A builder of fire-fighting robots needs a rubber-track undercarriage to carry its own body, oil power pack and water cannon over kerbs, rubble and flooded ground. It fits those on site and drives by radio. Crews hose the machine down but have no time for daily greasing. The belly must shed water and keep stones off the power pack. A cover hangs at the rear, and at both ends something must take knocks before the body does.

The body has four feet, each with four M12 bolts on 70 × 90 mm. Its front feet stand 690 mm ahead of the rear ones and 100 mm higher; they are 840 mm apart across, the rear ones 870. The power pack's four feet stand 430 mm apart across, 155 and 535 mm ahead of the rear body feet, and 27 and 95 mm above them. Each takes two M10 bolts 144 mm apart lengthwise.

For each track the pack gives 35 L/min at 160 bar, 220 bar at peak, and a 30 bar pilot supply.

The maker is a steel fabricator with a small machine shop. It has no budget for press tools, and its press brake cannot fold a channel much deeper than it is wide.

| Target | Value |
|---|---|
| Load carried | 3,000 kg |
| Own mass | at most 800 kg |
| Length, width | at most 2,500 and 1,600 mm |
| Clearance under the middle 750 mm | at least 160 mm |
| Rear body feet above ground | at most 300 mm |
| Mean ground pressure, loaded | at most 90 kPa |
| Speed on the flat | at least 3 km/h |
| Slope, loaded | climb 30°, and hold with power off |
| Kerb | 200 mm |
| Towing, dead and loaded, up 30° | two front points, 12 kN each |
| Works cost | €12,000 |
| Volume | 40 a year |

---

**What the ground asks**

At the limits the machine weighs 3,800 kg, or 37.3 kN. Climbing 30° takes 18.6 kN, and rolling resistance at a tenth of the load on the ground adds 3.2 kN, so the tracks pull 21.9 kN. In a hard skid turn I assume that one roller a side bears everything: 18.6 kN upward and, at a friction of 0.7, 13 kN sideways.

I start with the track. If only the metre between the outer rollers bears, a 180 mm track presses with 37.3 / (2 × 1.0 × 0.18) = 104 kPa, which is too much. A 230 mm track gives 81 kPa. I take a bought track of 230 × 48 × 88 links.

A plain oval with both end wheels at one height would be simplest. But with its axis 230 mm up, it meets a 200 mm kerb on a face 82° steep. So I raise the idler's axis to 366 mm and make the wheel smaller. The track then rises at 44° from the front roller, and this ramp reaches 239 mm. The wheel centres are 1,560 mm apart.

The sprocket goes at the rear. Driving ahead then pulls only the bottom run, and the idler sees the full pull of both its strands only in reverse.

**Torque and speed from 35 litres**

A 25-tooth sprocket lays 1.2 m a turn at a working radius of 191 mm. The slope asks 21.9 / 2 × 0.191 = 2,090 N m of each side. A single-speed drive that gives this at 160 bar and 85% efficiency swallows 966 cm³ a turn and reaches only 2.6 km/h. I therefore buy a two-speed piston motor of 25.5 cm³ with a 53:1 planetary gearbox and a spring brake. In the slow range it gives 2,900 N m at 160 bar and 4,000 at 220 bar. The fast range runs at 48 rpm, or 3.46 km/h.

A turn on the spot, at 0.7 friction over the whole 1.39 m of contact, needs about 1,800 N m, so the slope governs. The gearbox lies inside the track's width and ends flush with its outer edge.

The drive bolts to a 25 mm plate, tenoned into the side frame's end plate. Its seats and bore are milled after welding, square to the roller line, because welding would pull a finished bore out of line.

**Keeping the track on**

In reverse both strands pull on the idler. Along its slide they add up to 1.77 times the track's pull: 27 kN at rated torque and 37 kN when stalled. I set two nested springs to 27 kN as fitted and 40 kN at the end of 25 mm of recoil, so ordinary reversing does not slacken the track. With G = 79.5 GPa the outer spring works at 720 MPa at the stop. That is high, so both are hot-coiled, shot-peened and preset.

Grease ahead of a fixed 40 mm ram gives 60 mm of adjustment. At 40 kN it stands at 318 bar. The cylinder's wall is thinnest at the seal groove, 45 mm inside and 57 outside, and sees about 140 MPa at 330 bar. A cylinder behind the springs would lengthen the housing by some 150 mm, so I put it inside them. The bulkhead then stands 439 mm behind the idler.

The housing would be a channel 158 mm wide and up to about 240 mm deep, which the brake cannot fold. I fold two halves and weld them along the roof. Four rails inside guide the yoke and stiffen the walls ahead of the roof.

Mud and hosing rule out open bearings. Rollers and idlers run in oil on bronze bushes, shut in by floating face seals, and share bushes, seals and collars. At 40 kN the idler's shaft sees about 390 MPa between its bushes, so it is 42CrMo4; the roller shafts are C45. The top roller carries only the track's weight, and two greased, sealed ball bearings suffice.

**A low deck on two beams**

Rollers hung under a closed tube would need twenty brackets. A 6 mm channel, open downward, holds both ends of every roller in its own walls. Notched bars along the walls seat the rollers' collars, so their bolts only clamp.

The rear seats for the body may be no higher than 300 mm. A 120 × 60 × 5 tube on edge, above a belly at 190 mm, would already reach 310. Laid flat it ends at 250. With an eighth of the load on each of the eight feet, the front tube takes 3.7 kN from a body foot, 165 mm from the beam's centre, and 4.3 kN from the power pack's rail, at 370 mm. It bends at (3.7 × 165 + 4.3 × 370) kN mm / 32,600 mm³ = 68 MPa. Twist is worse: standing loaded on two opposite corners I estimate 280 MPa at the rear joint, and 310 with an idler on a step. That is close to the 355 MPa of S355, and I want strain gauges there. How long the welds last under repeated twisting isn't worked out yet; if too short, the joint needs stiffening.

The floor and both end pans are perforated. A floor 840 mm wide would leave an 80 mm strip open along each beam, where a stone could come in. So it is 970 mm wide and ends 15 mm from the beams, clear of the ties' bolt heads. Its seams on the cross members end 80 mm from the beams, away from the strained joints. Two perforated 4 mm plates close the front pan's sides up to the arms. They are welded to the pan alone, as the arms bear the towing. The rear pan has no such plates yet: behind each drive, 70 mm between pan and track stays open to stones, and must be closed. All this holds mud, which must be hosed out through the holes. A 50 mm tube across each end takes knocks, and the rear one carries lugs for the cover. Arms of 80 × 40 mm tube hold them. A front arm bears 12 kN from its towing eye, 437 mm above the middle of its foot. That makes about 210 MPa with an 8 mm wall; with 6 mm it would be about 245, and I want a factor of 1.5 to yield. Water runs into the open arms, so each drains at its foot through an 8 mm hole.

**Making forty a year**

The cost aim and the lack of press tools settle the frame: laser-cut, folded and sawn S355, welded. Shafts, rollers and collars are turned from bar. The idler alone gets a foundry pattern, as a deep-webbed wheel 252 mm across would waste most of a solid blank. Tracks, drives, seals, bearings and hose ends are bought.

**Hoses, assembly and service**

Each drive has two working hoses, a case drain and a pilot hose. They run to bulkhead unions behind the rear cross member, where the builder connects. The rear pan, an 8 mm guard and a welded ramp cover them from below.

The side frames are welded first, with bolted ties holding the beams' width, then joined by the centre frame. After paint come rollers, drives and sprockets. The springs are squeezed in a press while two cross pins go in, and the whole tensioner slides in from the front. The tracks are levered on near the end, with the idlers drawn back. Routine service is track tension, by grease gun, and the gearboxes' oil. Only the track stops the adjuster outward, so nobody may pump it with the track off. If somebody does, a 4 mm cross hole in the ram lets the grease out: it comes clear of the cylinder's mouth 47 mm beyond a new track's setting, with 38 mm of the ram still inside. A stretched track needs only 15 mm, and the seal meets the hole after 24.

**Check against the brief**

- Load of 3,000 kg: to be tested, because of the corner stresses above.
- Own mass: estimated at 770 kg; to be weighed.
- Length 2,210 mm from hinge lugs to eyes, width 1,448 mm over the rear tube's end tab: met.
- Clearance 186 mm under the middle 750 mm: met. Beyond that, the motor guards' floors hang at 117 mm.
- Rear body feet at 260 mm: met. The other feet's places follow the given pattern.
- Ground pressure 81 kPa: met.
- Speed 3.46 km/h: met by calculation, before leakage.
- Climbing 30°: 2,090 N m of 2,900, met on torque; grip to be tested.
- Holding on 30°: needs 1,780 N m. From a brake with three discs I expect at least 1,800, which is hardly a margin. With the arms' factor of 1.5 it should hold 1.5 × 1,780 = 2,670 N m, and the drive is ordered for that. Five discs under the same spring give 1,800 × 5 / 3 = 3,000. They fit in the casing's length, so the motor guard keeps its 4.5 mm; to be tested.
- Kerb: the ramp reaches 239 mm; the climb is to be tested.
- Towing: 22 kN of the eyes' 24, with a long bridle that pulls nearly straight. The margin is thin and the arms' welds share the load; to be tested. The first sun gear must be drawn out of each drive before the tracks roll. That uncouples the brakes too, so the taut bridle must hold the machine first, and chocks must back it up whenever it stands.
- Cost: not costed. The folded frame, shared wheel parts and bought drives serve it.

Two more weak spots remain. Turning hard with an idler against a kerb puts 11 kN sideways on the tensioner housing; I estimate that its wall bends 7 mm and keeps 0.8. So it yields: the 6 mm wall must be thickened or ribbed ahead of the roof, and worked out again. And rubber tracks must not stand in burning debris: nozzles fed from the cannon's supply must keep them wet. This need is missed, and the model has no nozzles. A fire test must set the flow, from which their number, size and places follow, and the builder must say where the supply can be tapped.

**Next steps**

1. Set the nozzles' flow by the fire test, settle their supply with the builder, and design them.
2. Stiffen the housing's wall, close the rear pan's sides and work out the rear joint's weld life.
3. Hold back the machine's release until this is done, the brake, grease vent and nozzles are proved, the load, climbing, kerb and towing tests are passed, and the machine is weighed and costed.

design.py (build123d, millimetres) builds the pieces and their assembly, and ends with product, the parts list, where each made piece names the folder of its shop programs. Its other words: bodies: what moves as one, the first standing still; joins: how the copies of a body hold; joints: a tree, each at 0 in the pose drawn; stops: copies that meet at the end of a range; couples: gears, screws, belts and cables; followers: pushed along until they touch; rolls: how it runs on the floor; springs: their two ends; cables: drawn only; order: each copy with the way it comes from, and how far; show: about six seconds of the product at work; along: threaded on before the wire is fixed; carries: the load of its use; yearly: how many are made in a year; spec: the ratings, loads, sizes and flows of such a product; drives: what moves each axis; tools: tool points with their payload. Part 1 of 3:

FILE: design.py
"""Rubber-track undercarriage for a 3-tonne fire-fighting robot. +x is the front, +y the left."""

from functools import cache
from math import acos, atan2, cos, degrees, dist, pi, radians, sin, tan

from build123d import *


def toward(point, length, angle):
    """The point so far from another, at an angle from +x."""
    return (point[0] + length * cos(radians(angle)), point[1] + length * sin(radians(angle)))


def at_height(point, angle, z):
    """Where a line through the point, at that angle, reaches the height z."""
    return (point[0] + (z - point[1]) / tan(radians(angle)), z)


def both_ends(half):
    """A turned section (r, z) from its upper half, which runs from the inside to the outside."""
    return half + [(r, -z) for r, z in reversed(half)]


# ---------------------------------------------------------------- Tracks and wheels
SIDES = {"right": -1, "left": 1}
TRACK_Y = 585
TRACK_W, LINK_PITCH, LINKS = 230, 48, 88
CARCASS_T, LUG_H, CORD = 28, 24, 13
LINK_PHASE = 0.26
CORE_R, CORE_GROOVE_W, CORE_GROOVE_H = 10, 30, 18  # forged core bars
HORN_H, HORN_W, HORN_L = 20, 15, 24
LUG_TOP = [(-30, 103), (-14, 103), (8, 58), (32, 24), (28, 13), (-16, 13), (-27, 58)]
LUG_SPREAD, LUG_SUNK = 10, 10
SIPES, SIPE_PITCH, SIPE_W, SIPE_DEPTH = 7, 12, 3, 1.5
LUG_FLUTE_PITCH, CORE_RIDGE = 8, (16, 26, 7)  # two flutes run down each lug's end; a ridge stands over each core, between the rows

SPROCKET_TEETH, SPROCKET_R, SPROCKET_TIP_R, SPROCKET_T = 25, 178, 194, 25
GULLET_R, GULLET_FLANK = 12, 25
SPROCKET = (-790, SPROCKET_R + CARCASS_T + LUG_H)
WHEEL_CENTRES, INCLINE = 1560, 5
IDLER, IDLER_R = toward(SPROCKET, WHEEL_CENTRES, INCLINE), 126
ROLLERS, ROLLER_PITCH, ROLLER_R, FRONT_ROLLER_X = 5, 250, 56, 600
RUBBER_GIVE = 0.3
ROLLER_Z = ROLLER_R + CARCASS_T + LUG_H - RUBBER_GIVE
ROLLER_X = [FRONT_ROLLER_X - k * ROLLER_PITCH for k in range(ROLLERS)]
WHEELS = [(SPROCKET, SPROCKET_R), (IDLER, IDLER_R), ((FRONT_ROLLER_X, ROLLER_Z + RUBBER_GIVE), ROLLER_R)]
# The outward direction of the top run, the ramp and the bottom run
RUNS = [degrees(atan2(b[1] - a[1], b[0] - a[0]) + acos((ra - rb) / dist(a, b))) % 360 for (a, ra), (b, rb) in zip(WHEELS, WHEELS[1:] + WHEELS[:1])]
FIRST_GULLET = RUNS[0] - LINK_PHASE * 360 / SPROCKET_TEETH
TOP_ROLLER_R, TOP_ROLLER_W, TOP_ROLLER_ALONG = 38, 108, 780  # its two treads carry the rubber beside the horns
TOP_ROLLER_LIFT = 1  # it holds the top run a little above the straight line
TOP_ROLLER = toward(toward(SPROCKET, SPROCKET_R - TOP_ROLLER_R + TOP_ROLLER_LIFT, RUNS[0]), TOP_ROLLER_ALONG, RUNS[0] - 90)

# ---------------------------------------------------------------- Side frames
PLATE_T, PLATE_R = 6, 10
BEAM_W, BEAM_BOTTOM, BEAM_TOP, RIDGE_Y, ROOF_SLOPE = 170, 80, 274, -16, 18
BEAM_REAR, BEAM_FRONT = -495, 718
BEAM_INSIDE = BEAM_W - 2 * PLATE_T
INNER_WALL_TOP, OUTER_WALL_TOP = 255, 226
BEAM_WALL_Y, BEAM_ROOF_Z = (BEAM_W - PLATE_T) / 2, BEAM_TOP - PLATE_T / 2
BEAM_LINE = [(-BEAM_WALL_Y, BEAM_BOTTOM), (-BEAM_WALL_Y, BEAM_ROOF_Z), (RIDGE_Y, BEAM_ROOF_Z),
             (BEAM_WALL_Y, BEAM_ROOF_Z - (BEAM_WALL_Y - RIDGE_Y) * tan(radians(ROOF_SLOPE))), (BEAM_WALL_Y, BEAM_BOTTOM)]
# A kerb or a stone bends the track in between the wheels, so the walls are cut back at both ends: 49 from the middle of the ramp, and 58 from the bottom run
NOSE_LINE = [(FRONT_ROLLER_X + 12, BEAM_BOTTOM), (FRONT_ROLLER_X + 34, BEAM_BOTTOM + 26), (BEAM_FRONT, OUTER_WALL_TOP - 10), (BEAM_FRONT - 10, OUTER_WALL_TOP)]
SHOULDER_X, TAIL_BOTTOM, TAIL_RAMP = BEAM_FRONT - 25, 110, 55
HORN_WAY_W, HORN_WAY_Z, HORN_WAY_R = 80, 135, 15  # every plate across the beam arches over the horns
WINDOW_Z, WINDOW_R, WINDOWS = 186, 8, [(-285, 390, 24), (575, 160, 32)]  # x, length, height
PLUG_WELD, PLUG_WELD_SLOT = (54, 142), (36, 14)
TIE_Z, TIE_D = 184, 25
TIE_X = [x - ROLLER_PITCH / 2 for x in ROLLER_X[:3]]
FLUSH_HOLE_Z, FLUSH_HOLE_D = 132, 30
# A saddle bar along each wall seats the rollers' collars; with the webs between the bars it bears a skid turn on one roller a side (13 kN, 270 MPa)
SADDLE_T, SADDLE_BOTTOM, SADDLE_TOP, SADDLE_PLAY, SADDLE_LEAD_IN = 8, 92, 165, 0.5, 4
SADDLE_OUTLINE = [(ROLLER_X[-1] - 58, SADDLE_BOTTOM), (FRONT_ROLLER_X, SADDLE_BOTTOM), (FRONT_ROLLER_X, SADDLE_TOP - 35), (FRONT_ROLLER_X + 42, SADDLE_TOP - 35),
                  (FRONT_ROLLER_X + 68, SADDLE_TOP), (ROLLER_X[-1] - 58, SADDLE_TOP)]
ROLLER_WEB_T, ROLLER_WEB_BOTTOM, ROLLER_WEB_TOP, NOSE_WEB_TOP, WEB_PLAY = 8, 98, 228, 250, 1
ROLLER_WEB_X, NOSE_WEB_X = (-230, -70, 170), (420, 530)
SHIM_T = 1  # a roller is so much shorter than its place; a shim of 0.5, 1 or 1.5 is picked to fill the gap at the outer wall
END_PLATE_T, END_PLATE_LAND, GUSSET_T = 12, 20, 12
DRIVE_PLATE_T, DRIVE_PLATE_R, DRIVE_PLATE_FLAT, DRIVE_PLATE_RAMP = 25, 125, 90, 40
DRIVE_SEAT_D, DRIVE_SEAT_DEPTH = 222, 2.5  # the seats and the bore are cut square to the roller line after welding
DRIVE_SEAT_T = DRIVE_PLATE_T - 2 * DRIVE_SEAT_DEPTH
TENON_Z, TENON_W, TENON_L, TENON_PLAY = 212, 70, END_PLATE_T - 1, 0.4  # locates the drive plate in the end plate
GUSSET_OUTLINE = [(0, -85), (0, 85), (-20, 85), (-85, -45), (-85, -85)]
KNEE_Z, KNEE_OUTLINE = 150, [(0, 0), (0, 135), (-12, 135), (-120, 12), (-120, 0)]  # backs the drive plate above the horns
BRACKET_X, BRACKET_W = BEAM_REAR + 28, 40
BRACKET_LINE = [(-75, PLATE_T / 2), (110, PLATE_T / 2), (110, 66)]
POST_Y, POST_T, POST_W, POST_HEAD, POST_R = -66, 20, 55, 24, 20
FOOT_Y, FOOT_L, FOOT_W, FOOT_T, FOOT_R, FOOT_BOLTS = -50, 130, 64, 12, 5, 96
NUT_BAR_W, NUT_BAR_T = 36, 15
# The motor guard bears 6 kN on its free edge; ahead of it a welded ramp covers the hoses, and ties the drive plate to the cross member
GUARD_T, GUARD_R, GUARD_W, GUARD_BOLTS, GUARD_BOLT_PITCH, GUARD_BOLT_Z = 8, 15, 150, 3, 55, -137
GUARD_LINE = [(-GUARD_T / 2, BEAM_BOTTOM - SPROCKET[1]), (-GUARD_T / 2, -109), (-86, -109), (-86, -48)]
HOSE_GUARD_L, HOSE_GUARD_W, HOSE_GUARD_SLOPE, HOSE_GUARD_TIP, HOSE_GUARD_NOTCH = 230, 90, 16, 15, (38, 15)

# ---------------------------------------------------------------- Tensioner: u runs up the incline from the idler's axis, w across it
RECOIL, ADJUST = 25, 60
HEAD_U, HEAD_D, HEAD_LIP, NOTCH_FLATS, PIN_D, PIN_L = -155, 44, 10, 24, 12, 120
PIN_U, PIN_Y = HEAD_U - HEAD_LIP - PIN_D / 2, (NOTCH_FLATS + PIN_D) / 2 + 0.25
BLOCK_T, BLOCK_H, BLOCK_BORE, PIN_LOCK_W = 25, 124, HEAD_D + 1, 40
YOKE_T, YOKE_H, YOKE_Y, YOKE_REAR, YOKE_TIP, YOKE_PLAY, YOKE_LEAD_IN = 20, 110, 62, PIN_U + BLOCK_T / 2, 35, 0.5, 2
YOKE_CORNER, YOKE_COUNTERBORE = 12, 15
SEAT_T, SPIGOT_H, SEAT_PLAY, SPRING_L = 12, 3, 0.5, 183
# Wire, outside diameter, active coils, fitted and free length. Together they give 27 kN as fitted, which is what a drive's rated torque puts on
# the idler in reverse, and 40 kN at the stop, which a stalled drive's 37 kN does not reach. They are hot-coiled, ground, shot-peened and preset
# (closed solid once, before the free length is measured), so that they bear the 720 MPa at the stop: EN 13906-1 allows about 820
OUTER_SPRING, INNER_SPRING = (22, 140, 4.5, SPRING_L + SPIGOT_H, 242), (16, 92, 6.75, SPRING_L - SPIGOT_H, 223)
SEAT_U = PIN_U - BLOCK_T / 2 - SPRING_L
BARREL_D, BARREL_COLLAR_D, BARREL_COLLAR_T, RAM_D, RAM_BORE_L = 57, 68, 8, 40, 150  # the grease stands at up to 330 bar when the springs reach their stop
CYLINDER_U = SEAT_U - SEAT_T - SEAT_PLAY
CYLINDER_L = HEAD_U - CYLINDER_U
BARREL_L = PIN_U - BLOCK_T / 2 - RECOIL - 5 - CYLINDER_U
RAM_U, BULKHEAD_T, BULKHEAD_HOLE = CYLINDER_U - ADJUST, 15, 27  # the ram finds the yoke's line in this hole before its nut is tightened
RAM_L, RAM_TAIL_D, RAM_TAIL_PITCH, RAM_TAIL_L, RAM_PLAY = 145, 24, 1.5, 30, 0.1
RAM_STUB_D, RAM_STUB_L, RAM_FLATS = 22, 9, 19  # a spanner holds the ram here while its nut is tightened
# Both seals lie in the cylinder's mouth and run on the ram's chrome, so the whole bore stands in grease
GLAND_Z, GLAND_W, GLAND_D, BACK_UP_T = 13, 5.5, 45, 1.3  # for an O-ring 40 x 3, squeezed 17%, and its back-up ring
WIPER_D, WIPER_W = 47, 5
RAM_PASSAGE_D, RAM_PASSAGE_L, VALVE_THREAD_L, VALVE_SEAL_T = 12, 100, 14, 1.5
RAM_VENT_Z, RAM_VENT_D = 105, 4  # lets the grease out before the cylinder leaves the ram; its edges are rounded and polished for the seal
HOUSING_REAR, HOUSING_FRONT, HOUSING_TOP, HOUSING_BOTTOM_Z = RAM_U - BULKHEAD_T, 30, 91, 206
HOUSING_ROOF_END, HOUSING_WALL_TOP, HOUSING_SLOT = -115, 70, (-185, 50, 15)  # the slot's end, width and corner radius
HOUSING_CHIN, HOUSING_NOSE_W, HOUSING_BROW, BULKHEAD_BOTTOM = -98, -55, 25, -110
ROOF_END = at_height(toward(IDLER, HOUSING_REAR, INCLINE), 90 + INCLINE, BEAM_TOP)[0]  # the beam's roof butts against the bulkhead
HOUSING_INSIDE = BEAM_INSIDE - 2 * PLATE_T
HOUSING_LINE = [(0, HOUSING_TOP - PLATE_T / 2), ((BEAM_INSIDE - PLATE_T) / 2, HOUSING_TOP - PLATE_T / 2), ((BEAM_INSIDE - PLATE_T) / 2, -2 * HOUSING_TOP)]
# The rails stand on edge to the housing's walls and stiffen them ahead of the roof; the yoke is so high that the springs pass between them
RAIL_W, RAIL_T, RAIL_L, RAIL_FRONT, RAIL_PLAY = 25, 12, 300, 6, 1
COVER_T, COVER_R, COVER_H, COVER_W, COVER_BOLT_Y, COVER_BOLTS = 3, 4, 90, -15, 48, 44
COVER_LINE, COVER_TAPER = [(-COVER_T / 2, 35), (-COVER_T / 2, 69), (-80, 69)], (60, 18)

# ---------------------------------------------------------------- Oil-filled wheels: sections (r, z)
JOURNAL_D, BUSH_D, SHAFT_END_D, CORNER_R = 30, 36, 25, 0.8
PRESS, BUSH_PRESS, JOURNAL_PLAY = 0.05, 0.06, 0.15  # a bush closes by its interference, and then runs with 0.09
SEAL_D, SEAL_DEPTH, TORIC_CORD, TORIC_Z, COLLAR_D, COLLAR_L = 58, 9, 4, 5.6, 66, 22
# The housing of a floating seal 44 x 58, (r, depth): a lead-in, the lip that keeps the toric ring in, and the 10 degree ramp on which it rolls
SEAL_LIP_R, SEAL_RAMP_R, SEAL_RAMP_Z, SEAL_RAMP = 28.6, 29.2, 2.8, 10
SEAL_FLOOR_R = SEAL_RAMP_R - (SEAL_DEPTH - SEAL_RAMP_Z) * tan(radians(SEAL_RAMP))
SEAL_RECESS = [(SEAL_RAMP_R, 0.5), (SEAL_LIP_R, 1.3), (SEAL_LIP_R, 1.6), (SEAL_RAMP_R, SEAL_RAMP_Z), (SEAL_FLOOR_R, SEAL_DEPTH)]
# Each wheel is evacuated and filled through its plug; grooves in the bushes lead the oil over the thrust faces to both seals
OIL_GROOVE_W, OIL_GROOVE_DEPTH, OIL_CHAMBER_D = 4, 1, 68
ROLLER_L = BEAM_INSIDE - SHIM_T
ROLLER_SEAL_Z, IDLER_SEAL_Z = ROLLER_L / 2 - COLLAR_L, YOKE_Y - YOKE_T / 2 - YOKE_PLAY - COLLAR_L
IDLER_END_D, END_PLAY, IDLER_END_Z, END_FLAT, END_FLAT_Z = 22, 0.1, 71, 9.5, 55
WAIST_R, WAIST_FLOOR_Z, WAIST_MOUTH_Z = 33, 27, 33
IDLER_HUB_R, IDLER_WEB_T, IDLER_RIM_R, IDLER_RIM_W = 42, 18, 96, 25


def hub_bore(seal_z):
    """The bush seat and the seal's recess, from the middle out to the wheel's face."""
    floor = seal_z - SEAL_DEPTH
    return [(BUSH_D / 2, floor - 0.8), (BUSH_D / 2 + 0.8, floor)] + [(r, seal_z - depth) for r, depth in reversed(SEAL_RECESS)]


def shaft_steps(seal_z):
    """The collar's seat and the journal, from the outer end inward."""
    journal, seat, shoulder = (JOURNAL_D - JOURNAL_PLAY) / 2, (SHAFT_END_D + PRESS) / 2, seal_z + SEAL_DEPTH
    return [(seat - 0.5, seal_z + COLLAR_L), (seat, seal_z + COLLAR_L - 1), (seat, shoulder), (journal - 0.5, shoulder), (journal, shoulder - 1)]


ROLLER_HALF = hub_bore(ROLLER_SEAL_Z) + [(ROLLER_R - 2, ROLLER_SEAL_Z - 0.5), (ROLLER_R, ROLLER_SEAL_Z - 2.5), (ROLLER_R, WAIST_MOUTH_Z),
                                         (WAIST_R, WAIST_FLOOR_Z)]
IDLER_HALF = hub_bore(IDLER_SEAL_Z) + [(IDLER_HUB_R, IDLER_SEAL_Z - 0.5), (IDLER_HUB_R + 2, IDLER_WEB_T / 2 + 5), (IDLER_HUB_R + 7, IDLER_WEB_T / 2),
                                       (IDLER_RIM_R - 7, IDLER_WEB_T / 2),
                                       (IDLER_RIM_R, IDLER_RIM_W / 2), (IDLER_R - 2, IDLER_RIM_W / 2), (IDLER_R, IDLER_RIM_W / 2 - 2)]
ROLLER_SHAFT_HALF = [(0, ROLLER_L / 2)] + shaft_steps(ROLLER_SEAL_Z)
IDLER_SHAFT_HALF = [(0, IDLER_END_Z), (IDLER_END_D / 2 - 1, IDLER_END_Z), ((IDLER_END_D - END_PLAY) / 2, IDLER_END_Z - 1),
                    ((IDLER_END_D - END_PLAY) / 2, IDLER_SEAL_Z + COLLAR_L)] + shaft_steps(IDLER_SEAL_Z)
BUSH_IN, BUSH_OUT, BUSH_NOSE_D = 27, SEAL_DEPTH - 0.2, 41
OIL_CHAMBER_W = 2 * (IDLER_SEAL_Z - BUSH_IN)  # between the idler's bushes; with the shaft's bore and the seals' rooms it holds 30 cc
BUSH_SECTION = [(JOURNAL_D / 2 + 0.5, -BUSH_IN), (BUSH_D / 2 - 0.5, -BUSH_IN), ((BUSH_D + BUSH_PRESS) / 2, -BUSH_IN + 1),
                ((BUSH_D + BUSH_PRESS) / 2, -SEAL_DEPTH), (BUSH_NOSE_D / 2, -SEAL_DEPTH),
                (BUSH_NOSE_D / 2, BUSH_OUT - 0.5), (BUSH_NOSE_D / 2 - 0.5, BUSH_OUT), (JOURNAL_D / 2 + 0.5, BUSH_OUT), (JOURNAL_D / 2, BUSH_OUT - 0.5),
                (JOURNAL_D / 2, -BUSH_IN + 0.5)]
COLLAR_BORE = SEAL_RECESS + [(SHAFT_END_D / 2 + 0.8, SEAL_DEPTH), (SHAFT_END_D / 2, SEAL_DEPTH + 0.8), (SHAFT_END_D / 2, COLLAR_L)]
COLLAR_OUTSIDE = [(COLLAR_D / 2 - 2, COLLAR_L), (COLLAR_D / 2, COLLAR_L - 2), (COLLAR_D / 2, 1), (COLLAR_D / 2 - 0.5, 0.5)]
ROLLER_THREAD_L, TIE_THREAD_L = 32, 24
PLUG_D, PLUG_PITCH, PLUG_L, PLUG_THREAD_L, OIL_WAY_END, OIL_CROSS_D = 10, 1, 8, 11, -4, 4
TIE_HALF = [(0, BEAM_INSIDE / 2), (TIE_D / 2 - 1, BEAM_INSIDE / 2), (TIE_D / 2, BEAM_INSIDE / 2 - 1)]
CYLINDER_OUTSIDE = [(HEAD_D / 2 - 1.5, CYLINDER_L), (HEAD_D / 2, CYLINDER_L - 1.5), (HEAD_D / 2, BARREL_L), (BARREL_D / 2 - 3, BARREL_L),
                    (BARREL_D / 2, BARREL_L - 3),
                    (BARREL_D / 2, BARREL_COLLAR_T), (BARREL_COLLAR_D / 2, BARREL_COLLAR_T), (BARREL_COLLAR_D / 2, 1), (BARREL_COLLAR_D / 2 - 1, 0)]
CYLINDER_BORE = [(WIPER_D / 2 + 0.5, 0), (WIPER_D / 2, 0.8), (WIPER_D / 2, WIPER_W), (RAM_D / 2 + 1, WIPER_W), (RAM_D / 2, WIPER_W + 2), (RAM_D / 2, RAM_BORE_L),
                 (0, RAM_BORE_L)]
SEAT_RECESS = [(BARREL_COLLAR_D / 2 + SEAT_PLAY, 0), (BARREL_COLLAR_D / 2 + SEAT_PLAY, BARREL_COLLAR_T - SEAT_PLAY)]
SEAT_BORE = [((BARREL_D + SEAT_PLAY) / 2 + 0.5, BARREL_COLLAR_T - SEAT_PLAY), ((BARREL_D + SEAT_PLAY) / 2, BARREL_COLLAR_T),
             ((BARREL_D + SEAT_PLAY) / 2, SEAT_T + SPIGOT_H)]
SEAT_D, SPIGOT_R = OUTER_SPRING[1], OUTER_SPRING[1] / 2 - OUTER_SPRING[0] - SEAT_PLAY
SEAT_FACE = [(SPIGOT_R - 1, SEAT_T + SPIGOT_H), (SPIGOT_R, SEAT_T + SPIGOT_H - 1), (SPIGOT_R, SEAT_T), (SEAT_D / 2, SEAT_T)]
RAM_BODY = [(RAM_D / 2 - 1.5, RAM_L), ((RAM_D - RAM_PLAY) / 2, RAM_L - 4), ((RAM_D - RAM_PLAY) / 2, 0.5)]
RAM_END = RAM_TAIL_L + RAM_STUB_L
RAM_TAIL = [(RAM_D / 2 - 0.5, 0), (RAM_TAIL_D / 2, 0), (RAM_TAIL_D / 2, 1 - RAM_TAIL_L), (RAM_STUB_D / 2, -RAM_TAIL_L), (RAM_STUB_D / 2, 0.5 - RAM_END),
            (RAM_STUB_D / 2 - 0.5, -RAM_END)]

# Top roller: two greased 6004 bearings in N7 seats, shut in by a lip seal 26 x 42 x 7 and an end cap 42 x 7; z runs outward from the track's middle
BEARING_BORE, BEARING_D, BEARING_W, BEARING_SEAT_D, BEARING_Z = 20, 42, 12, 41.98, 34
TOP_BORE, TOP_WAIST_R, LIP_SEAL_W = 22, 14.5, 7
TOP_SEAT = [(BEARING_D / 2 + 0.5, TOP_ROLLER_W / 2), (BEARING_SEAT_D / 2, TOP_ROLLER_W / 2 - 0.8), (BEARING_SEAT_D / 2, BEARING_Z), (18, BEARING_Z),
            (18, BEARING_Z - 1), (TOP_BORE / 2, BEARING_Z - 1)]
TOP_TREAD = [(TOP_ROLLER_R - 2, TOP_ROLLER_W / 2), (TOP_ROLLER_R, TOP_ROLLER_W / 2 - 2)]
TOP_ROLLER_HALF = TOP_SEAT[::-1] + TOP_TREAD + [(TOP_ROLLER_R, WAIST_MOUTH_Z), (TOP_WAIST_R, WAIST_FLOOR_Z)]
# The axle's flats key it in the post, and the nut draws its collar against the post; a circlip DIN 471 keeps the roller on
AXLE_D, AXLE_COLLAR_D, AXLE_FLATS, AXLE_PLAY, AXLE_THREAD_D = BEARING_BORE - 0.02, 26, 17, 0.4, 16
AXLE_TIP, AXLE_COLLAR_Z, AXLE_SHOULDER_Z, AXLE_NECK_Z, AXLE_END = 51, -BEARING_Z - BEARING_W, POST_Y + POST_T / 2, POST_Y - 6, -102
CIRCLIP_Z, CIRCLIP_T, CIRCLIP_GROOVE_D, CIRCLIP_GROOVE_W = BEARING_Z + BEARING_W + 0.2, 1.2, 19, 1.3
AXLE_FRONT = [(AXLE_D / 2 - 0.8, AXLE_TIP), (AXLE_D / 2, AXLE_TIP - 0.8), (AXLE_D / 2, AXLE_COLLAR_Z), (AXLE_COLLAR_D / 2 - 0.7, AXLE_COLLAR_Z),
              (AXLE_COLLAR_D / 2, AXLE_COLLAR_Z - 1.5), (AXLE_COLLAR_D / 2, AXLE_SHOULDER_Z)]
AXLE_TAIL = [(AXLE_THREAD_D / 2 - 1.5, AXLE_END), (AXLE_THREAD_D / 2, AXLE_END + 1.5), (AXLE_THREAD_D / 2, AXLE_NECK_Z), (AXLE_D / 2 - 1, AXLE_NECK_Z),
             (AXLE_D / 2, AXLE_NECK_Z + 1), (AXLE_D / 2, AXLE_SHOULDER_Z)]

# ---------------------------------------------------------------- Track drive: z runs outward from its frame flange
DRIVE_BOLTS, FRAME_PILOT, FRAME_PCD, HUB_PILOT, HUB_PCD, PILOT_CHAMFER = 9, 165, 192, 204, 232, 1
FRAME_FLANGE_T, FRAME_PILOT_L, HUB_FLANGE_T, HUB_FACE_Z = 18, 15, 16, 57.5
DRIVE_Y = TRACK_Y - SPROCKET_T / 2 - HUB_FACE_Z
DRIVE_PLATE_Y = DRIVE_Y - DRIVE_SEAT_T / 2
GUARD_Y = DRIVE_PLATE_Y - DRIVE_PLATE_T / 2
MODULE, RING_TEETH, SUN_TEETH, PLANETS, TOOTH_GAP = 2, 80, (10, 16), 3, 0.3
RING_R, SUN_R = MODULE * RING_TEETH / 2, [MODULE * n / 2 for n in SUN_TEETH]
PLANET_R, ORBIT_R = [(RING_R - r) / 2 for r in SUN_R], [(RING_R + r) / 2 for r in SUN_R]
PLANET_PIN_R, PLANET_Z, PLANET_W = (9, 11), (152, 109), (15, 30)
CARRIER_RATIO = -RING_R / SUN_R[1]
MOTOR_RATIO = CARRIER_RATIO - (1 - CARRIER_RATIO) * RING_R / SUN_R[0]  # -53
PISTONS, PISTON_D, PISTON_PCD, PISTON_L, SWASH_ANGLE, SWASH_Z = 9, 15, 56, 58, 16, 27
DISPLACEMENT = PISTONS * pi * PISTON_D**2 / 4 * PISTON_PCD * tan(radians(SWASH_ANGLE)) / 1000  # 25.5 cc
MOTOR_R, MOTOR_BACK_Z, VALVE_BLOCK_T, PORT_FACE_X = 78, -62, 38, 52
VALVE_BACK_Z, SPOOL_HOUSING, SPOOL_FACE_X = MOTOR_BACK_Z - VALVE_BLOCK_T, (26, 66, 36), 14
PORT_Z, SPOOL_PORT_Z = MOTOR_BACK_Z - VALVE_BLOCK_T / 2, VALVE_BACK_Z - 22
HUB_BEARING_Z, HUB_BEARING_W, DRIVE_SEAL_Z, GEAR_COVER_Z, DRIVE_END_Z = (50, 72), 16, 30.5, 172, 185
GEAR_COVER_R, THRUST_R, SPLINES, SPLINE_R = 91, 28, 12, 50
BRAKE_Z, BRAKE_DISC_T, BRAKE_DISCS = -22, 2, 5
# Hose sizes: port thread (G1/2, G1/4), its pitch, across flats, union thread (ISO 8434-1 12S, 6S), hose, rigid length of stud and crimped end
WORKING, CONTROL = (20.955, 1.814, 27, 20, 19, 75), (13.157, 1.337, 19, 14, 13, 65)
# Drain, A, B, pilot: the port (x, height, z) on the valve block, and x at the port plate; a spanner fits between any two at both ends
LINES = [(CONTROL, (SPOOL_FACE_X, 20, SPOOL_PORT_Z), -617), (WORKING, (PORT_FACE_X, 24, PORT_Z), -575), (WORKING, (PORT_FACE_X, -24, PORT_Z), -527),
         (CONTROL, (SPOOL_FACE_X, -20, SPOOL_PORT_Z), -652)]
PORT_THREAD_L = 12
PORT_PLATE_L, PORT_PLATE_H, PORT_PLATE_R = 180, 58, 20

# ---------------------------------------------------------------- Centre frame
DECK_Z, FLOOR_Z = 250, 190
TUBE_CORNER = 1.5  # outside radius of a hollow section, in walls
CROSS_TUBE = (120, 60, 5)  # width, height, wall
CROSS_X = (BEAM_REAR + CROSS_TUBE[0] / 2, 365)  # the rear one lies against the end plates' lands
CROSS_L = 2 * TRACK_Y - BEAM_W
WEB_BOTTOM = 170  # webs carry the cross members' walls on through the beams
BAY_TUBE, BAY_RAIL_Y = (50, 60, 4), 215
BAY_REAR, BAY_FRONT = CROSS_X[0] + CROSS_TUBE[0] / 2, CROSS_X[1] - CROSS_TUBE[0] / 2
WEB_X = (BAY_REAR - PLATE_T / 2, BAY_FRONT + PLATE_T / 2)
BAY_X, BAY_L = (BAY_REAR + BAY_FRONT) / 2, BAY_FRONT - BAY_REAR
PAN_T, PAN_R, PAN_LAP, PAN_HOLE_D, PAN_HOLE_PITCH = 4, 6, 30, 30, 46
FLOOR_W, FLOOR_CORNER_R, FLOOR_HOLE_D, FLOOR_PITCH, FLOOR_HOLES = 970, 10, 24, (40, 45), (14, 7)  # its edges clear the ties' bolt heads
FLOOR_SIDE_Y = 450  # one more row of holes drains the floor beside each beam
RISER_Y, RISER_H, RISER_NOTCH, CAP_T = 340, 95, 30, 10
RISER_L = TRACK_Y - BEAM_INSIDE / 2 - RISER_Y
RISER_LINE = [(x * (CROSS_TUBE[0] - PLATE_T) / 2, z) for x, z in ((-1, 0), (-1, RISER_H - PLATE_T / 2), (1, RISER_H - PLATE_T / 2), (1, 0))]
PAD_T, PAD_BOLTS, PAD_DIAMOND, PAD_SIDE_R, PAD_TIP_R = 10, 144, (100, 78), 50, 17
PAD_X, PAD_POST_H, PAD_TUBE = (-170, 210), (27, 95), (50, 50, 4)
PAYLOAD_PAD, PAYLOAD_Z, RISER_PAD, RISER_PAD_Y = (100, 130, 25), 260, (130, 120, 15), 420
PAYLOAD_BOLTS = (70, 90)  # four M12 in each pad, for the buyer's body
BAR_D, BAR_WALL, BAR_L, REAR_BAR, FRONT_BAR = 50, 8, 1440, (-1010, 569), (927, 699)
ARM_TUBE, ARM_Y, REAR_ARM_SLOPE, FRONT_ARM_SLOPE = (40, 80, 6), 420, 30, 41.5
FRONT_ARM_TUBE = (*ARM_TUBE[:2], 8)  # its wall is sized for the towing eyes
CAP_Y = [RISER_Y + CAP_T / 2] + [ARM_Y + way * (ARM_TUBE[0] - CAP_T) / 2 for way in (-1, 1)]  # two caps back the arm's walls
ARM_INSIDE = ARM_Y - ARM_TUBE[0] / 2
HEEL_BAR, HEEL_H, HEEL_MITRE = 50, 30, 40  # bears and closes the part of a rear arm's foot that lies behind the cross member
REAR_ARM_L = (REAR_BAR[1] - DECK_Z) / sin(radians(REAR_ARM_SLOPE))
FRONT_ARM_L = (FRONT_BAR[0] - CROSS_X[1] - CROSS_TUBE[0] / 2) / cos(radians(FRONT_ARM_SLOPE))
DRAIN_D, DRAIN_X = 8, FRONT_ARM_L + 15  # water that runs in beside the bars leaves by each rear arm's heel and each front arm's lower wall
PAN_FLOOR_Z = FLOOR_Z - PAN_T / 2
SHELF_Z, SHELF_REAR, SHELF_FRONT, REAR_LEAN, REAR_KNEE_Z, REAR_SLOPE = 505, -1000, -937, 13, 310, 55
REAR_BROW = (SHELF_FRONT, SHELF_Z - PAN_T / 2)
REAR_KNEE = at_height(REAR_BROW, 90 + REAR_LEAN, REAR_KNEE_Z)
REAR_PAN_LINE = [(SHELF_REAR, REAR_BROW[1]), REAR_BROW, REAR_KNEE, at_height(REAR_KNEE, -REAR_SLOPE, PAN_FLOOR_Z),
                 (CROSS_X[0] - CROSS_TUBE[0] / 2 + PAN_LAP, PAN_FLOOR_Z)]
REAR_PAN_ROWS = [(1, 48, 17), (1, 94, 17), (1, 140, 15), (2, 46, 15), (2, 92, 15)]  # flange, distance along it, holes
REAR_FLOOR_ROWS, REAR_FLOOR_PITCH = [(3, 45 + k * FLOOR_PITCH[0], 16) for k in range(6)], 48
FRONT_PAN_W, FRONT_LEAN, FRONT_KNEE_Z, FRONT_SLOPE = 770, 24, 360, 43
FRONT_KNEE = at_height(FRONT_BAR, 90 - FRONT_LEAN, FRONT_KNEE_Z)
FRONT_PAN_LINE = [toward(FRONT_BAR, BAR_D / 2, 270 - FRONT_LEAN), FRONT_KNEE, at_height(FRONT_KNEE, FRONT_SLOPE, PAN_FLOOR_Z),
                  (CROSS_X[1] + CROSS_TUBE[0] / 2 - PAN_LAP, PAN_FLOOR_Z)]
FRONT_PAN_ROWS = [(0, 170 + k * PAN_HOLE_PITCH, 15) for k in range(4)] + [(1, 60 + k * PAN_HOLE_PITCH, 15) for k in range(4)]
FRONT_PAN_ROWS += [(2, 50 + k * PAN_HOLE_PITCH, 15) for k in range(2)]  # these drain its flat, which is closed at the sides
# The front pan's sides reach up beside the arms, and lap them by 15
PAN_SIDE_TOP = toward(FRONT_BAR, 60, 270 - FRONT_LEAN)
PAN_SIDE_HEEL = at_height(PAN_SIDE_TOP, FRONT_ARM_SLOPE, 230)
PAN_SIDE_OUTLINE = [(PAN_SIDE_HEEL[0], PAN_FLOOR_Z), FRONT_PAN_LINE[2], FRONT_PAN_LINE[1], PAN_SIDE_TOP, PAN_SIDE_HEEL]
PAN_SIDE_HOLES = [toward(toward(PAN_SIDE_TOP, 50 + row * PAN_HOLE_PITCH, FRONT_ARM_SLOPE - 90), 293 + k * PAN_HOLE_PITCH, 180 + FRONT_ARM_SLOPE)
                  for row in range(2) for k in range(6)]
LEG_TUBE, LEG_L, LEG_MITRE = (40, 40, 3), 185, REAR_ARM_SLOPE + REAR_LEAN
LEG_AXIS = Axis((*toward(REAR_BROW, 12, 180 + REAR_LEAN), 0), (*toward((0, 0), 1, 90 + REAR_LEAN), 0))
ARM_UNDERSIDE = Axis((*toward(REAR_BAR, ARM_TUBE[1] / 2, 270 - REAR_ARM_SLOPE), 0), (*toward((0, 0), 1, -REAR_ARM_SLOPE), 0))
LEG_TOP = tuple(LEG_AXIS.intersect(ARM_UNDERSIDE))[:2]
LEDGE_TUBE, LEDGE_Z = (30, 30, 3), 355
LEDGE_X = at_height(toward(REAR_BROW, PAN_T / 2, REAR_LEAN), 90 + REAR_LEAN, LEDGE_Z)[0]
LEDGE_L = at_height(toward(REAR_BAR, ARM_TUBE[1] / 2, 90 - REAR_ARM_SLOPE), -REAR_ARM_SLOPE, LEDGE_Z)[0] - LEDGE_X
# Plates on the bars: outlines about the bar's axis
BAR_HOLE, RIB_T, RIB_Y, LUG_Y, RIB_FOOT = BAR_D + 0.5, 8, (-173, 0, 173), (-353, -302, 302, 353), SHELF_Z - REAR_BAR[1]
RIB_OUTLINE, RIB_EYE = [(-58, 45), (-58, 15), (-32, -22), (14, RIB_FOOT), (78, RIB_FOOT), (78, 42)], (-42, 29)
HINGE_LUG_OUTLINE, HINGE_LUG_EYE = [(-80, 36), (-80, 12), (-30, -26), (12, RIB_FOOT), (36, RIB_FOOT), (36, 38)], (-62, 22)
EYE_HOLE_D = 10
TAB_OUTLINE = [(-27, 43), (-27, 8), (25, 3), (60, 12), (58, 43)]
CHEEK_T, TOW_BLOCK_X, TOW_BLOCK_T, TOW_BLOCK_H, EYE_Z = 12, 90, 30, 60, -7
TOW_BLOCK_L = ARM_TUBE[0] + 2 * CHEEK_T
CHEEK_OUTLINE = [(-37, 26), (-37, -19), (-22, -37), (18, -37), (38, -7), (72, 3), (82, EYE_Z - TOW_BLOCK_H / 2), (TOW_BLOCK_X, EYE_Z - TOW_BLOCK_H / 2),
                 (TOW_BLOCK_X, EYE_Z + TOW_BLOCK_H / 2), (73, 43), (-22, 43)]
CLEAR = {8: 9, 10: 11, 12: 13.5, 16: 17.5}  # clearance holes
WASHER_T, LEAD_IN = {12: 2.5, 16: 3}, 1


# ================================================================ Sketches that several pieces share
def polygon(points, plane=Plane.XY, radius=0):
    with BuildSketch(plane) as shape:
        Polygon(*points, align=None)
        if radius:
            fillet(shape.vertices(), radius)
    return shape.sketch


def section(points):
    """A half section (r, z), to revolve about Z."""
    return polygon(points, Plane.XZ)


def ring(inner, outer, bottom, top):
    return section([(inner, bottom), (outer, bottom), (outer, top), (inner, top)])


def bent_strip(line, thickness, radius, plane):
    """The section of a bent plate, from its middle line and inside radius."""
    with BuildSketch(plane) as shape:
        with BuildLine():
            FilletPolyline(*line, radius=radius + thickness / 2)
        trace(line_width=thickness)
    return shape.sketch


def box_tube(size):
    """A hollow section to EN 10210, square to X."""
    width, height, wall = size
    with BuildSketch(Plane.YZ) as shape:
        RectangleRounded(width, height, TUBE_CORNER * wall)
        RectangleRounded(width - 2 * wall, height - 2 * wall, (TUBE_CORNER - 1) * wall, mode=Mode.SUBTRACT)
    return shape.sketch


def saw_plane(x, angle):
    """A cut across a tube along X, which moves by tan(angle) for each mm of height."""
    return Plane((x, 0, 0), z_dir=(cos(radians(angle)), 0, -sin(radians(angle))))


def hole_row(line, flange, distance, holes, diameter, pitch):
    """A row of circles across one flange of a pan, on its middle plane."""
    (x0, z0), (x1, z1) = line[flange], line[flange + 1]
    along = Vector(x1 - x0, 0, z1 - z0).normalized()
    with BuildSketch(Plane(Vector(x0, 0, z0) + along * distance, x_dir=along, z_dir=along.cross(Vector(0, 1, 0)))) as row:
        with GridLocations(0, pitch, 1, holes):
            Circle(diameter / 2)
    return row.sketch


def tapped_hole(diameter, pitch, depth, drilled=None):
    """The half section of a blind tapped hole that goes down from z = 0, with the drill's run-out and point."""
    core, drilled = (diameter - pitch) / 2, drilled or depth + 3 * pitch
    return [(0, 0), (diameter / 2, 0), (diameter / 2, -depth), (core, -depth), (core, -drilled), (0, -drilled - 0.6 * core)]


def circles(part, diameter):
    return part.edges().filter_by(GeomType.CIRCLE).filter_by(lambda edge: abs(2 * edge.radius - diameter) < 0.01)


def housing_floor(u):
    """The w of the idler housing's level lower edge."""
    return (HOUSING_BOTTOM_Z - IDLER[1] - u * sin(radians(INCLINE))) / cos(radians(INCLINE))


# ================================================================ Side frames
@cache
def make_left_beam():
    with BuildPart() as beam:
        extrude(bent_strip(BEAM_LINE, PLATE_T, PLATE_R, Plane.YZ.offset(BEAM_REAR)), BEAM_FRONT - BEAM_REAR, dir=(1, 0, 0))
        # The roof ends at the idler housing; the walls run on, and lap it
        for way, top in ((-1, INNER_WALL_TOP), (1, OUTER_WALL_TOP)):
            shoulder = [(SHOULDER_X - (top - OUTER_WALL_TOP), top), (SHOULDER_X, OUTER_WALL_TOP)] if top > OUTER_WALL_TOP else []
            opening = [(ROOF_END, top), *shoulder, (BEAM_FRONT, OUTER_WALL_TOP), (BEAM_FRONT, 2 * BEAM_TOP), (ROOF_END, 2 * BEAM_TOP)]
            extrude(polygon(opening, Plane.XZ), BEAM_W, dir=(0, way, 0), mode=Mode.SUBTRACT)
        nose = NOSE_LINE + [(BEAM_FRONT + PLATE_T, OUTER_WALL_TOP), (BEAM_FRONT + PLATE_T, BEAM_BOTTOM)]
        tail = [(BEAM_REAR, BEAM_BOTTOM), (BEAM_REAR + TAIL_RAMP, BEAM_BOTTOM), (BEAM_REAR, TAIL_BOTTOM)]
        for corner in (nose, tail):
            extrude(polygon(corner, Plane.XZ), BEAM_W, both=True, mode=Mode.SUBTRACT)
        with BuildSketch(Plane.XZ):
            with Locations([(x, ROLLER_Z) for x in ROLLER_X]):
                Circle(CLEAR[16] / 2)
            with Locations([(x, TIE_Z) for x in TIE_X]):
                Circle(CLEAR[12] / 2)
        extrude(amount=BEAM_W, both=True, mode=Mode.SUBTRACT)
        # Mud windows, flushing holes, and the slot for a plug weld to the saddle bar, in the outer wall
        with BuildSketch(Plane.XZ):
            for x, length, height in WINDOWS:
                with Locations((x, WINDOW_Z)):
                    RectangleRounded(length, height, WINDOW_R)
            with Locations([(x, FLUSH_HOLE_Z) for x in TIE_X[::2]]):
                Circle(FLUSH_HOLE_D / 2)
            with Locations(PLUG_WELD):
                SlotOverall(*PLUG_WELD_SLOT, rotation=90)
        extrude(amount=BEAM_W, dir=(0, 1, 0), mode=Mode.SUBTRACT)
        with Locations((TOP_ROLLER[0], FOOT_Y, BEAM_TOP)), GridLocations(FOOT_BOLTS, 0, 2, 1):
            Hole(CLEAR[12] / 2, 2 * PLATE_T)
    return beam.part


def make_right_beam():
    with BuildPart() as beam:
        add(make_left_beam())
        mirror(about=Plane.XZ, mode=Mode.REPLACE)
    return beam.part


@cache
def make_left_housing_half():
    # The idler housing is too deep a channel for the brake, so two halves are welded along its roof
    side = [(HOUSING_REAR, housing_floor(HOUSING_REAR)), (HOUSING_CHIN, housing_floor(HOUSING_CHIN)), (HOUSING_FRONT, HOUSING_NOSE_W),
            (HOUSING_FRONT, HOUSING_WALL_TOP - HOUSING_BROW),
            (HOUSING_FRONT - HOUSING_BROW, HOUSING_WALL_TOP), (HOUSING_ROOF_END, HOUSING_WALL_TOP), (HOUSING_ROOF_END, 2 * HOUSING_TOP),
            (HOUSING_REAR, 2 * HOUSING_TOP)]
    slot_end, slot_w, slot_r = HOUSING_SLOT
    with BuildPart() as housing:
        extrude(bent_strip(HOUSING_LINE, PLATE_T, PLATE_R, Plane.YZ), -2 * HOUSING_REAR, both=True)
        extrude(polygon(side, Plane.XZ), BEAM_W, both=True, mode=Mode.INTERSECT)
        with BuildSketch(Plane.XY.offset(HOUSING_TOP)):
            with Locations((HOUSING_ROOF_END, 0)):
                RectangleRounded(2 * (HOUSING_ROOF_END - slot_end), slot_w, slot_r)
        extrude(amount=-PLATE_T, mode=Mode.SUBTRACT)
    return housing.part


def make_right_housing_half():
    with BuildPart() as housing:
        add(make_left_housing_half())
        mirror(about=Plane.XZ, mode=Mode.REPLACE)
    return housing.part


def make_guide_rail():
    with BuildPart() as rail:
        Box(RAIL_L, RAIL_W, RAIL_T)
    return rail.part


def make_bulkhead():
    top, bottom = HOUSING_TOP - PLATE_T, BULKHEAD_BOTTOM
    with BuildPart() as bulkhead:
        with BuildSketch() as face:
            with Locations((0, (top + bottom) / 2)):
                Rectangle(HOUSING_INSIDE, top - bottom)
            fillet(face.vertices().group_by(Axis.Y)[-1], PLATE_R + 1)
            Circle(BULKHEAD_HOLE / 2, mode=Mode.SUBTRACT)
            with Locations((COVER_BOLT_Y, COVER_W)), GridLocations(0, COVER_BOLTS, 1, 2):
                Circle(8 / 2, mode=Mode.SUBTRACT)
        extrude(amount=BULKHEAD_T / 2, both=True)
    return bulkhead.part


def make_beam_web():
    wall, roof = BEAM_INSIDE / 2, BEAM_TOP - PLATE_T
    ridge = RIDGE_Y - PLATE_T / 2 * tan(radians(ROOF_SLOPE / 2))
    eaves = roof - (wall - ridge) * tan(radians(ROOF_SLOPE))
    with BuildPart() as web:
        with BuildSketch() as face:
            Polygon((-wall, WEB_BOTTOM), (wall, WEB_BOTTOM), (wall, eaves), (ridge, roof), (-wall, roof), align=None)
            fillet(face.vertices().sort_by(Axis.Y)[2:], PLATE_R + 1)
        extrude(amount=PLATE_T / 2, both=True)
    return web.part


def make_saddle_bar():
    width = COLLAR_D + SADDLE_PLAY
    with BuildPart() as bar:
        with BuildSketch() as face:
            Polygon(*SADDLE_OUTLINE, align=None)
            with Locations([(x, ROLLER_Z - (width + SADDLE_PLAY) / 2) for x in ROLLER_X]):
                SlotCenterToCenter(width, width, rotation=90, mode=Mode.SUBTRACT)
            chamfer(face.vertices().group_by(Axis.Y)[0], SADDLE_LEAD_IN)
            with Locations([(x, FLUSH_HOLE_Z) for x in TIE_X[::2]]):
                Circle(FLUSH_HOLE_D / 2, mode=Mode.SUBTRACT)
        extrude(amount=SADDLE_T / 2, both=True)
    return bar.part


def horn_way():
    with BuildSketch() as way:
        RectangleRounded(HORN_WAY_W, 2 * HORN_WAY_Z, HORN_WAY_R)
    return way.sketch


def stepped_web(upper):
    """Stands between the saddle bars, and above them between the walls; upper is the rest of its half outline."""
    wall, step = BEAM_INSIDE / 2, SADDLE_TOP + WEB_PLAY
    half = [(wall - SADDLE_T, ROLLER_WEB_BOTTOM), (wall - SADDLE_T, step), (wall, step), *upper]
    with BuildPart() as web:
        with BuildSketch():
            Polygon(*half, *((-y, z) for y, z in reversed(half)), align=None)
            add(horn_way(), mode=Mode.SUBTRACT)
        extrude(amount=ROLLER_WEB_T / 2, both=True)
    return web.part


def make_roller_web():
    return stepped_web([(BEAM_INSIDE / 2, ROLLER_WEB_TOP)])


def make_nose_web():
    """Reaches up between the walls of the idler housing."""
    step = HOUSING_BOTTOM_Z - WEB_PLAY
    return stepped_web([(BEAM_INSIDE / 2, step), (HOUSING_INSIDE / 2, step), (HOUSING_INSIDE / 2, NOSE_WEB_TOP)])


def make_roller_shim():
    with BuildPart() as shim:
        Cylinder(COLLAR_D / 2 - SADDLE_PLAY, SHIM_T)
        Hole(CLEAR[16] / 2)
    return shim.part


def make_end_plate():
    with BuildPart() as plate:
        with BuildSketch():
            with Locations((BEAM_W / 2, TAIL_BOTTOM)):
                Rectangle(BEAM_W + END_PLATE_LAND, BEAM_TOP - TAIL_BOTTOM, align=(Align.MAX, Align.MIN))
            add(horn_way(), mode=Mode.SUBTRACT)
            with Locations((DRIVE_PLATE_Y - TRACK_Y, TENON_Z)):
                Rectangle(DRIVE_PLATE_T + TENON_PLAY, TENON_W + TENON_PLAY, mode=Mode.SUBTRACT)
        extrude(amount=END_PLATE_T / 2, both=True)
    return plate.part


def make_drive_plate():
    """Its keel for the guard stays within the sprocket's root circle, where the track cannot reach."""
    front = BEAM_REAR - END_PLATE_T - SPROCKET[0]
    top, bottom, keel, tenon = (z - SPROCKET[1] for z in (BEAM_TOP, TAIL_BOTTOM, BEAM_BOTTOM, TENON_Z))
    with BuildPart() as plate:
        with BuildSketch():
            Circle(DRIVE_PLATE_R)
            Polygon(toward((0, 0), DRIVE_PLATE_R, 205), (-GUARD_W / 2, keel), (GUARD_W / 2, keel), (GUARD_W / 2 + DRIVE_PLATE_RAMP, bottom), (front, bottom),
                    (front, top), (front - DRIVE_PLATE_FLAT, top), toward((0, 0), DRIVE_PLATE_R, 60), align=None)
            with Locations((front, tenon)):
                Rectangle(2 * TENON_L, TENON_W)
        extrude(amount=DRIVE_PLATE_T / 2, both=True)
        with Locations([end * Pos(0, 0, DRIVE_PLATE_T / 2) for end in ENDS]):
            Hole(DRIVE_SEAT_D / 2, DRIVE_SEAT_DEPTH)
        Hole(FRAME_PILOT / 2)
        chamfer(circles(plate.part, FRAME_PILOT), PILOT_CHAMFER)
        with PolarLocations(FRAME_PCD / 2, DRIVE_BOLTS):
            Hole(CLEAR[12] / 2)
        with Locations((0, GUARD_BOLT_Z)), GridLocations(GUARD_BOLT_PITCH, 0, GUARD_BOLTS, 1):
            Hole(10 / 2)
    return plate.part


def make_gusset():
    with BuildPart() as gusset:
        extrude(polygon(GUSSET_OUTLINE), GUSSET_T / 2, both=True)
    return gusset.part


def make_knee():
    with BuildPart() as knee:
        extrude(polygon(KNEE_OUTLINE), GUSSET_T / 2, both=True)
    return knee.part


def make_skirt_bracket():
    with BuildPart() as bracket:
        extrude(bent_strip(BRACKET_LINE, PLATE_T, PLATE_R, Plane.YZ), BRACKET_W / 2, both=True)
    return bracket.part


def make_nut_bar():
    with BuildPart() as bar:
        Box(FOOT_L, NUT_BAR_W, NUT_BAR_T)
        with GridLocations(FOOT_BOLTS, 0, 2, 1):
            Hole(12 / 2)
    return bar.part


def make_beam_tie():
    with BuildPart() as tie:
        revolve(section(both_ends(TIE_HALF)))
        for way in (1, -1):
            revolve(section([(r, way * (z + BEAM_INSIDE / 2)) for r, z in tapped_hole(12, 1.75, TIE_THREAD_L)]), mode=Mode.SUBTRACT)
    return tie.part


def make_motor_guard():
    with BuildPart() as guard:
        extrude(bent_strip(GUARD_LINE, GUARD_T, GUARD_R, Plane.YZ), GUARD_W / 2, both=True)
        with BuildSketch(Plane.XZ):
            with Locations((0, GUARD_BOLT_Z)), GridLocations(GUARD_BOLT_PITCH, 0, GUARD_BOLTS, 1):
                Circle(CLEAR[10] / 2)
        extrude(amount=GUARD_T, mode=Mode.SUBTRACT)
    return guard.part


def make_hose_guard():
    with BuildPart() as guard:
        with BuildSketch():
            Rectangle(HOSE_GUARD_L, HOSE_GUARD_W, align=(Align.MAX, Align.MAX))
            Rectangle(*HOSE_GUARD_NOTCH, align=(Align.MAX, Align.MAX), mode=Mode.SUBTRACT)  # clears the end plate
        extrude(amount=GUARD_T / 2, both=True)
    return guard.part

def make_valve_cover():
    tip = COVER_LINE[-1][0]
    with BuildPart() as cover:
        extrude(bent_strip(COVER_LINE, COVER_T, COVER_R, Plane.XY), COVER_H / 2, both=True)
        for way in (1, -1):
            corner = [(tip + COVER_TAPER[0], way * COVER_H / 2), (tip, way * COVER_H / 2), (tip, way * (COVER_H / 2 - COVER_TAPER[1]))]
            extrude(polygon(corner, Plane.XZ), BEAM_W, both=True, mode=Mode.SUBTRACT)
        with BuildSketch(Plane.YZ):
            with Locations((COVER_BOLT_Y, 0)), GridLocations(0, COVER_BOLTS, 1, 2):
                Circle(CLEAR[8] / 2)
        extrude(amount=-COVER_T, mode=Mode.SUBTRACT)
    return cover.part


# ================================================================ Centre frame
def sawn_tube(size, length, start=0, end=0):
    """A hollow section along X, from 0 to its length at the axis; start and end are the angles of the cuts."""
    with BuildPart() as tube:
        extrude(box_tube(size), length + 2 * size[1], both=True)
        split(bisect_by=saw_plane(0, start), keep=Keep.TOP)
        split(bisect_by=saw_plane(length, end), keep=Keep.BOTTOM)
    return tube.part


def coped_arm(size, length, foot):
    """An arm from the axis of its bar, which lies in the cope, to its mitred foot."""
    with BuildPart() as arm:
        add(sawn_tube(size, length, end=foot))
        with Locations(Plane.XZ):
            Hole(BAR_D / 2)
    return arm.part


def make_cross_member():
    return sawn_tube(CROSS_TUBE, CROSS_L)


def make_bay_rail():
    return sawn_tube(BAY_TUBE, BAY_L)


def make_short_post():
    return sawn_tube(PAD_TUBE, PAD_POST_H[0])


def make_tall_post():
    return sawn_tube(PAD_TUBE, PAD_POST_H[1])


def make_rear_arm():
    return coped_arm(ARM_TUBE, REAR_ARM_L, 90 - REAR_ARM_SLOPE)


def make_front_arm():
    _, height, wall = FRONT_ARM_TUBE
    with BuildPart() as arm:
        add(coped_arm(FRONT_ARM_TUBE, FRONT_ARM_L, FRONT_ARM_SLOPE))
        with Locations((DRAIN_X, 0, height / 2)):
            Hole(DRAIN_D / 2, 2 * wall)
    return arm.part


def make_arm_heel():
    with BuildPart() as heel:
        Box(2 * HEEL_H, HEEL_BAR, HEEL_BAR, align=(Align.MIN, Align.CENTER, Align.CENTER))
        split(bisect_by=saw_plane(HEEL_H, HEEL_MITRE), keep=Keep.BOTTOM)
        with Locations(Plane.YZ):
            Hole(DRAIN_D / 2)
    return heel.part


def make_rear_leg():
    return sawn_tube(LEG_TUBE, LEG_L, start=LEG_MITRE)


def make_ledge():
    return sawn_tube(LEDGE_TUBE, LEDGE_L, start=-REAR_LEAN, end=REAR_ARM_SLOPE - 90)


def make_bar():
    with BuildPart() as bar:
        Cylinder(BAR_D / 2, BAR_L)
        Hole(BAR_D / 2 - BAR_WALL)
    return bar.part


def make_floor():
    with BuildPart() as floor:
        with BuildSketch():
            RectangleRounded(BAY_L + 2 * PAN_LAP, FLOOR_W, FLOOR_CORNER_R)
            with GridLocations(*FLOOR_PITCH, *FLOOR_HOLES):
                Circle(FLOOR_HOLE_D / 2, mode=Mode.SUBTRACT)
            with GridLocations(FLOOR_PITCH[0], 2 * FLOOR_SIDE_Y, FLOOR_HOLES[0], 2):
                Circle(FLOOR_HOLE_D / 2, mode=Mode.SUBTRACT)
        extrude(amount=PAN_T / 2, both=True)
    return floor.part


def make_rear_pan():
    rows = [hole_row(REAR_PAN_LINE, *row, PAN_HOLE_D, PAN_HOLE_PITCH) for row in REAR_PAN_ROWS]
    rows += [hole_row(REAR_PAN_LINE, *row, FLOOR_HOLE_D, REAR_FLOOR_PITCH) for row in REAR_FLOOR_ROWS]
    with BuildPart() as pan:
        extrude(bent_strip(REAR_PAN_LINE, PAN_T, PAN_R, Plane.XZ), ARM_INSIDE, both=True)
        extrude([face for row in rows for face in row.faces()], PAN_T, both=True, mode=Mode.SUBTRACT)
    return pan.part


def make_front_pan():
    rows = [hole_row(FRONT_PAN_LINE, *row, PAN_HOLE_D, PAN_HOLE_PITCH) for row in FRONT_PAN_ROWS]
    with BuildPart() as pan:
        extrude(bent_strip(FRONT_PAN_LINE, PAN_T, PAN_R, Plane.XZ), FRONT_PAN_W / 2, both=True)
        extrude([face for row in rows for face in row.faces()], PAN_T, both=True, mode=Mode.SUBTRACT)
    return pan.part


def make_pan_side():
    with BuildPart() as plate:
        with BuildSketch():
            Polygon(*PAN_SIDE_OUTLINE, align=None)
            with Locations(PAN_SIDE_HOLES):
                Circle(PAN_HOLE_D / 2, mode=Mode.SUBTRACT)
        extrude(amount=PAN_T / 2, both=True)
    return plate.part


def make_riser():
    with BuildPart() as riser:
        extrude(bent_strip(RISER_LINE, PLATE_T, PLATE_R, Plane.XZ), RISER_L, dir=(0, 1, 0))
        with Locations((0, RISER_L, 0)):  # clears the beam's inner wall
            Box(2 * CROSS_TUBE[0], 2 * PLATE_T, 2 * RISER_NOTCH, mode=Mode.SUBTRACT)
        with Locations((0, RISER_PAD_Y - RISER_Y, RISER_H)), GridLocations(*PAYLOAD_BOLTS, 2, 2):  # room for the tips of the pad's bolts
            Hole(CLEAR[12] / 2, PLATE_T)
    return riser.part


def make_riser_cap():
    with BuildPart() as cap:
        with BuildSketch() as face:
            Rectangle(CROSS_TUBE[0] - 2 * PLATE_T, RISER_H - PLATE_T, align=(Align.CENTER, Align.MIN))
            fillet(face.vertices().group_by(Axis.Y)[-1], PLATE_R + 1)
        extrude(amount=CAP_T / 2, both=True)
    return cap.part


def make_engine_pad():
    x, y = PAD_DIAMOND
    with BuildPart() as pad:
        with BuildSketch() as face:
            Polygon((x, 0), (0, y), (-x, 0), (0, -y), align=None)
            fillet(face.vertices().filter_by_position(Axis.X, -1, 1), PAD_SIDE_R)
            fillet([*face.vertices().group_by(Axis.X)[0], *face.vertices().group_by(Axis.X)[-1]], PAD_TIP_R)
            with GridLocations(PAD_BOLTS, 0, 2, 1):
                Circle(CLEAR[10] / 2, mode=Mode.SUBTRACT)
        extrude(amount=PAD_T)
    return pad.part


def tapped_pad(size):
    with BuildPart() as pad:
        Box(*size)
        with GridLocations(*PAYLOAD_BOLTS, 2, 2):
            Hole(12 / 2)
    return pad.part


def make_payload_pad():
    return tapped_pad(PAYLOAD_PAD)


def make_riser_pad():
    return tapped_pad(RISER_PAD)


def bar_plate(outline, thickness, eye=None):
    with BuildPart() as plate:
        extrude(polygon(outline), thickness / 2, both=True)
        with Locations((0, (BAR_D - BAR_HOLE) / 2)):  # it hangs on the bar
            Hole(BAR_HOLE / 2)
        if eye:
            with Locations(eye):
                Hole(EYE_HOLE_D / 2)
    return plate.part


def make_rib():
    return bar_plate(RIB_OUTLINE, RIB_T, RIB_EYE)


def make_hinge_lug():
    return bar_plate(HINGE_LUG_OUTLINE, RIB_T, HINGE_LUG_EYE)


def make_tow_cheek():
    return bar_plate(CHEEK_OUTLINE, CHEEK_T)


def make_end_tab():
    with BuildPart() as tab:
        extrude(polygon(TAB_OUTLINE, radius=3), RIB_T / 2, both=True)
    return tab.part


def make_tow_block():
    with BuildPart() as block:
        Box(TOW_BLOCK_L, TOW_BLOCK_H, TOW_BLOCK_T)
        Hole(20 / 2)
    return block.part


def make_port_plate():
    with BuildPart() as plate:
        with BuildSketch() as face:
            Rectangle(PORT_PLATE_L, PORT_PLATE_H, align=(Align.MAX, Align.CENTER))
            fillet(face.vertices().group_by(Axis.X)[0].sort_by(Axis.Y)[-1], PORT_PLATE_R)
            for size, _, x in LINES:
                with Locations((x - CROSS_X[0] + CROSS_TUBE[0] / 2, 0)):
                    Circle((size[3] + 0.5) / 2, mode=Mode.SUBTRACT)
        extrude(amount=PLATE_T / 2, both=True)
    return plate.part
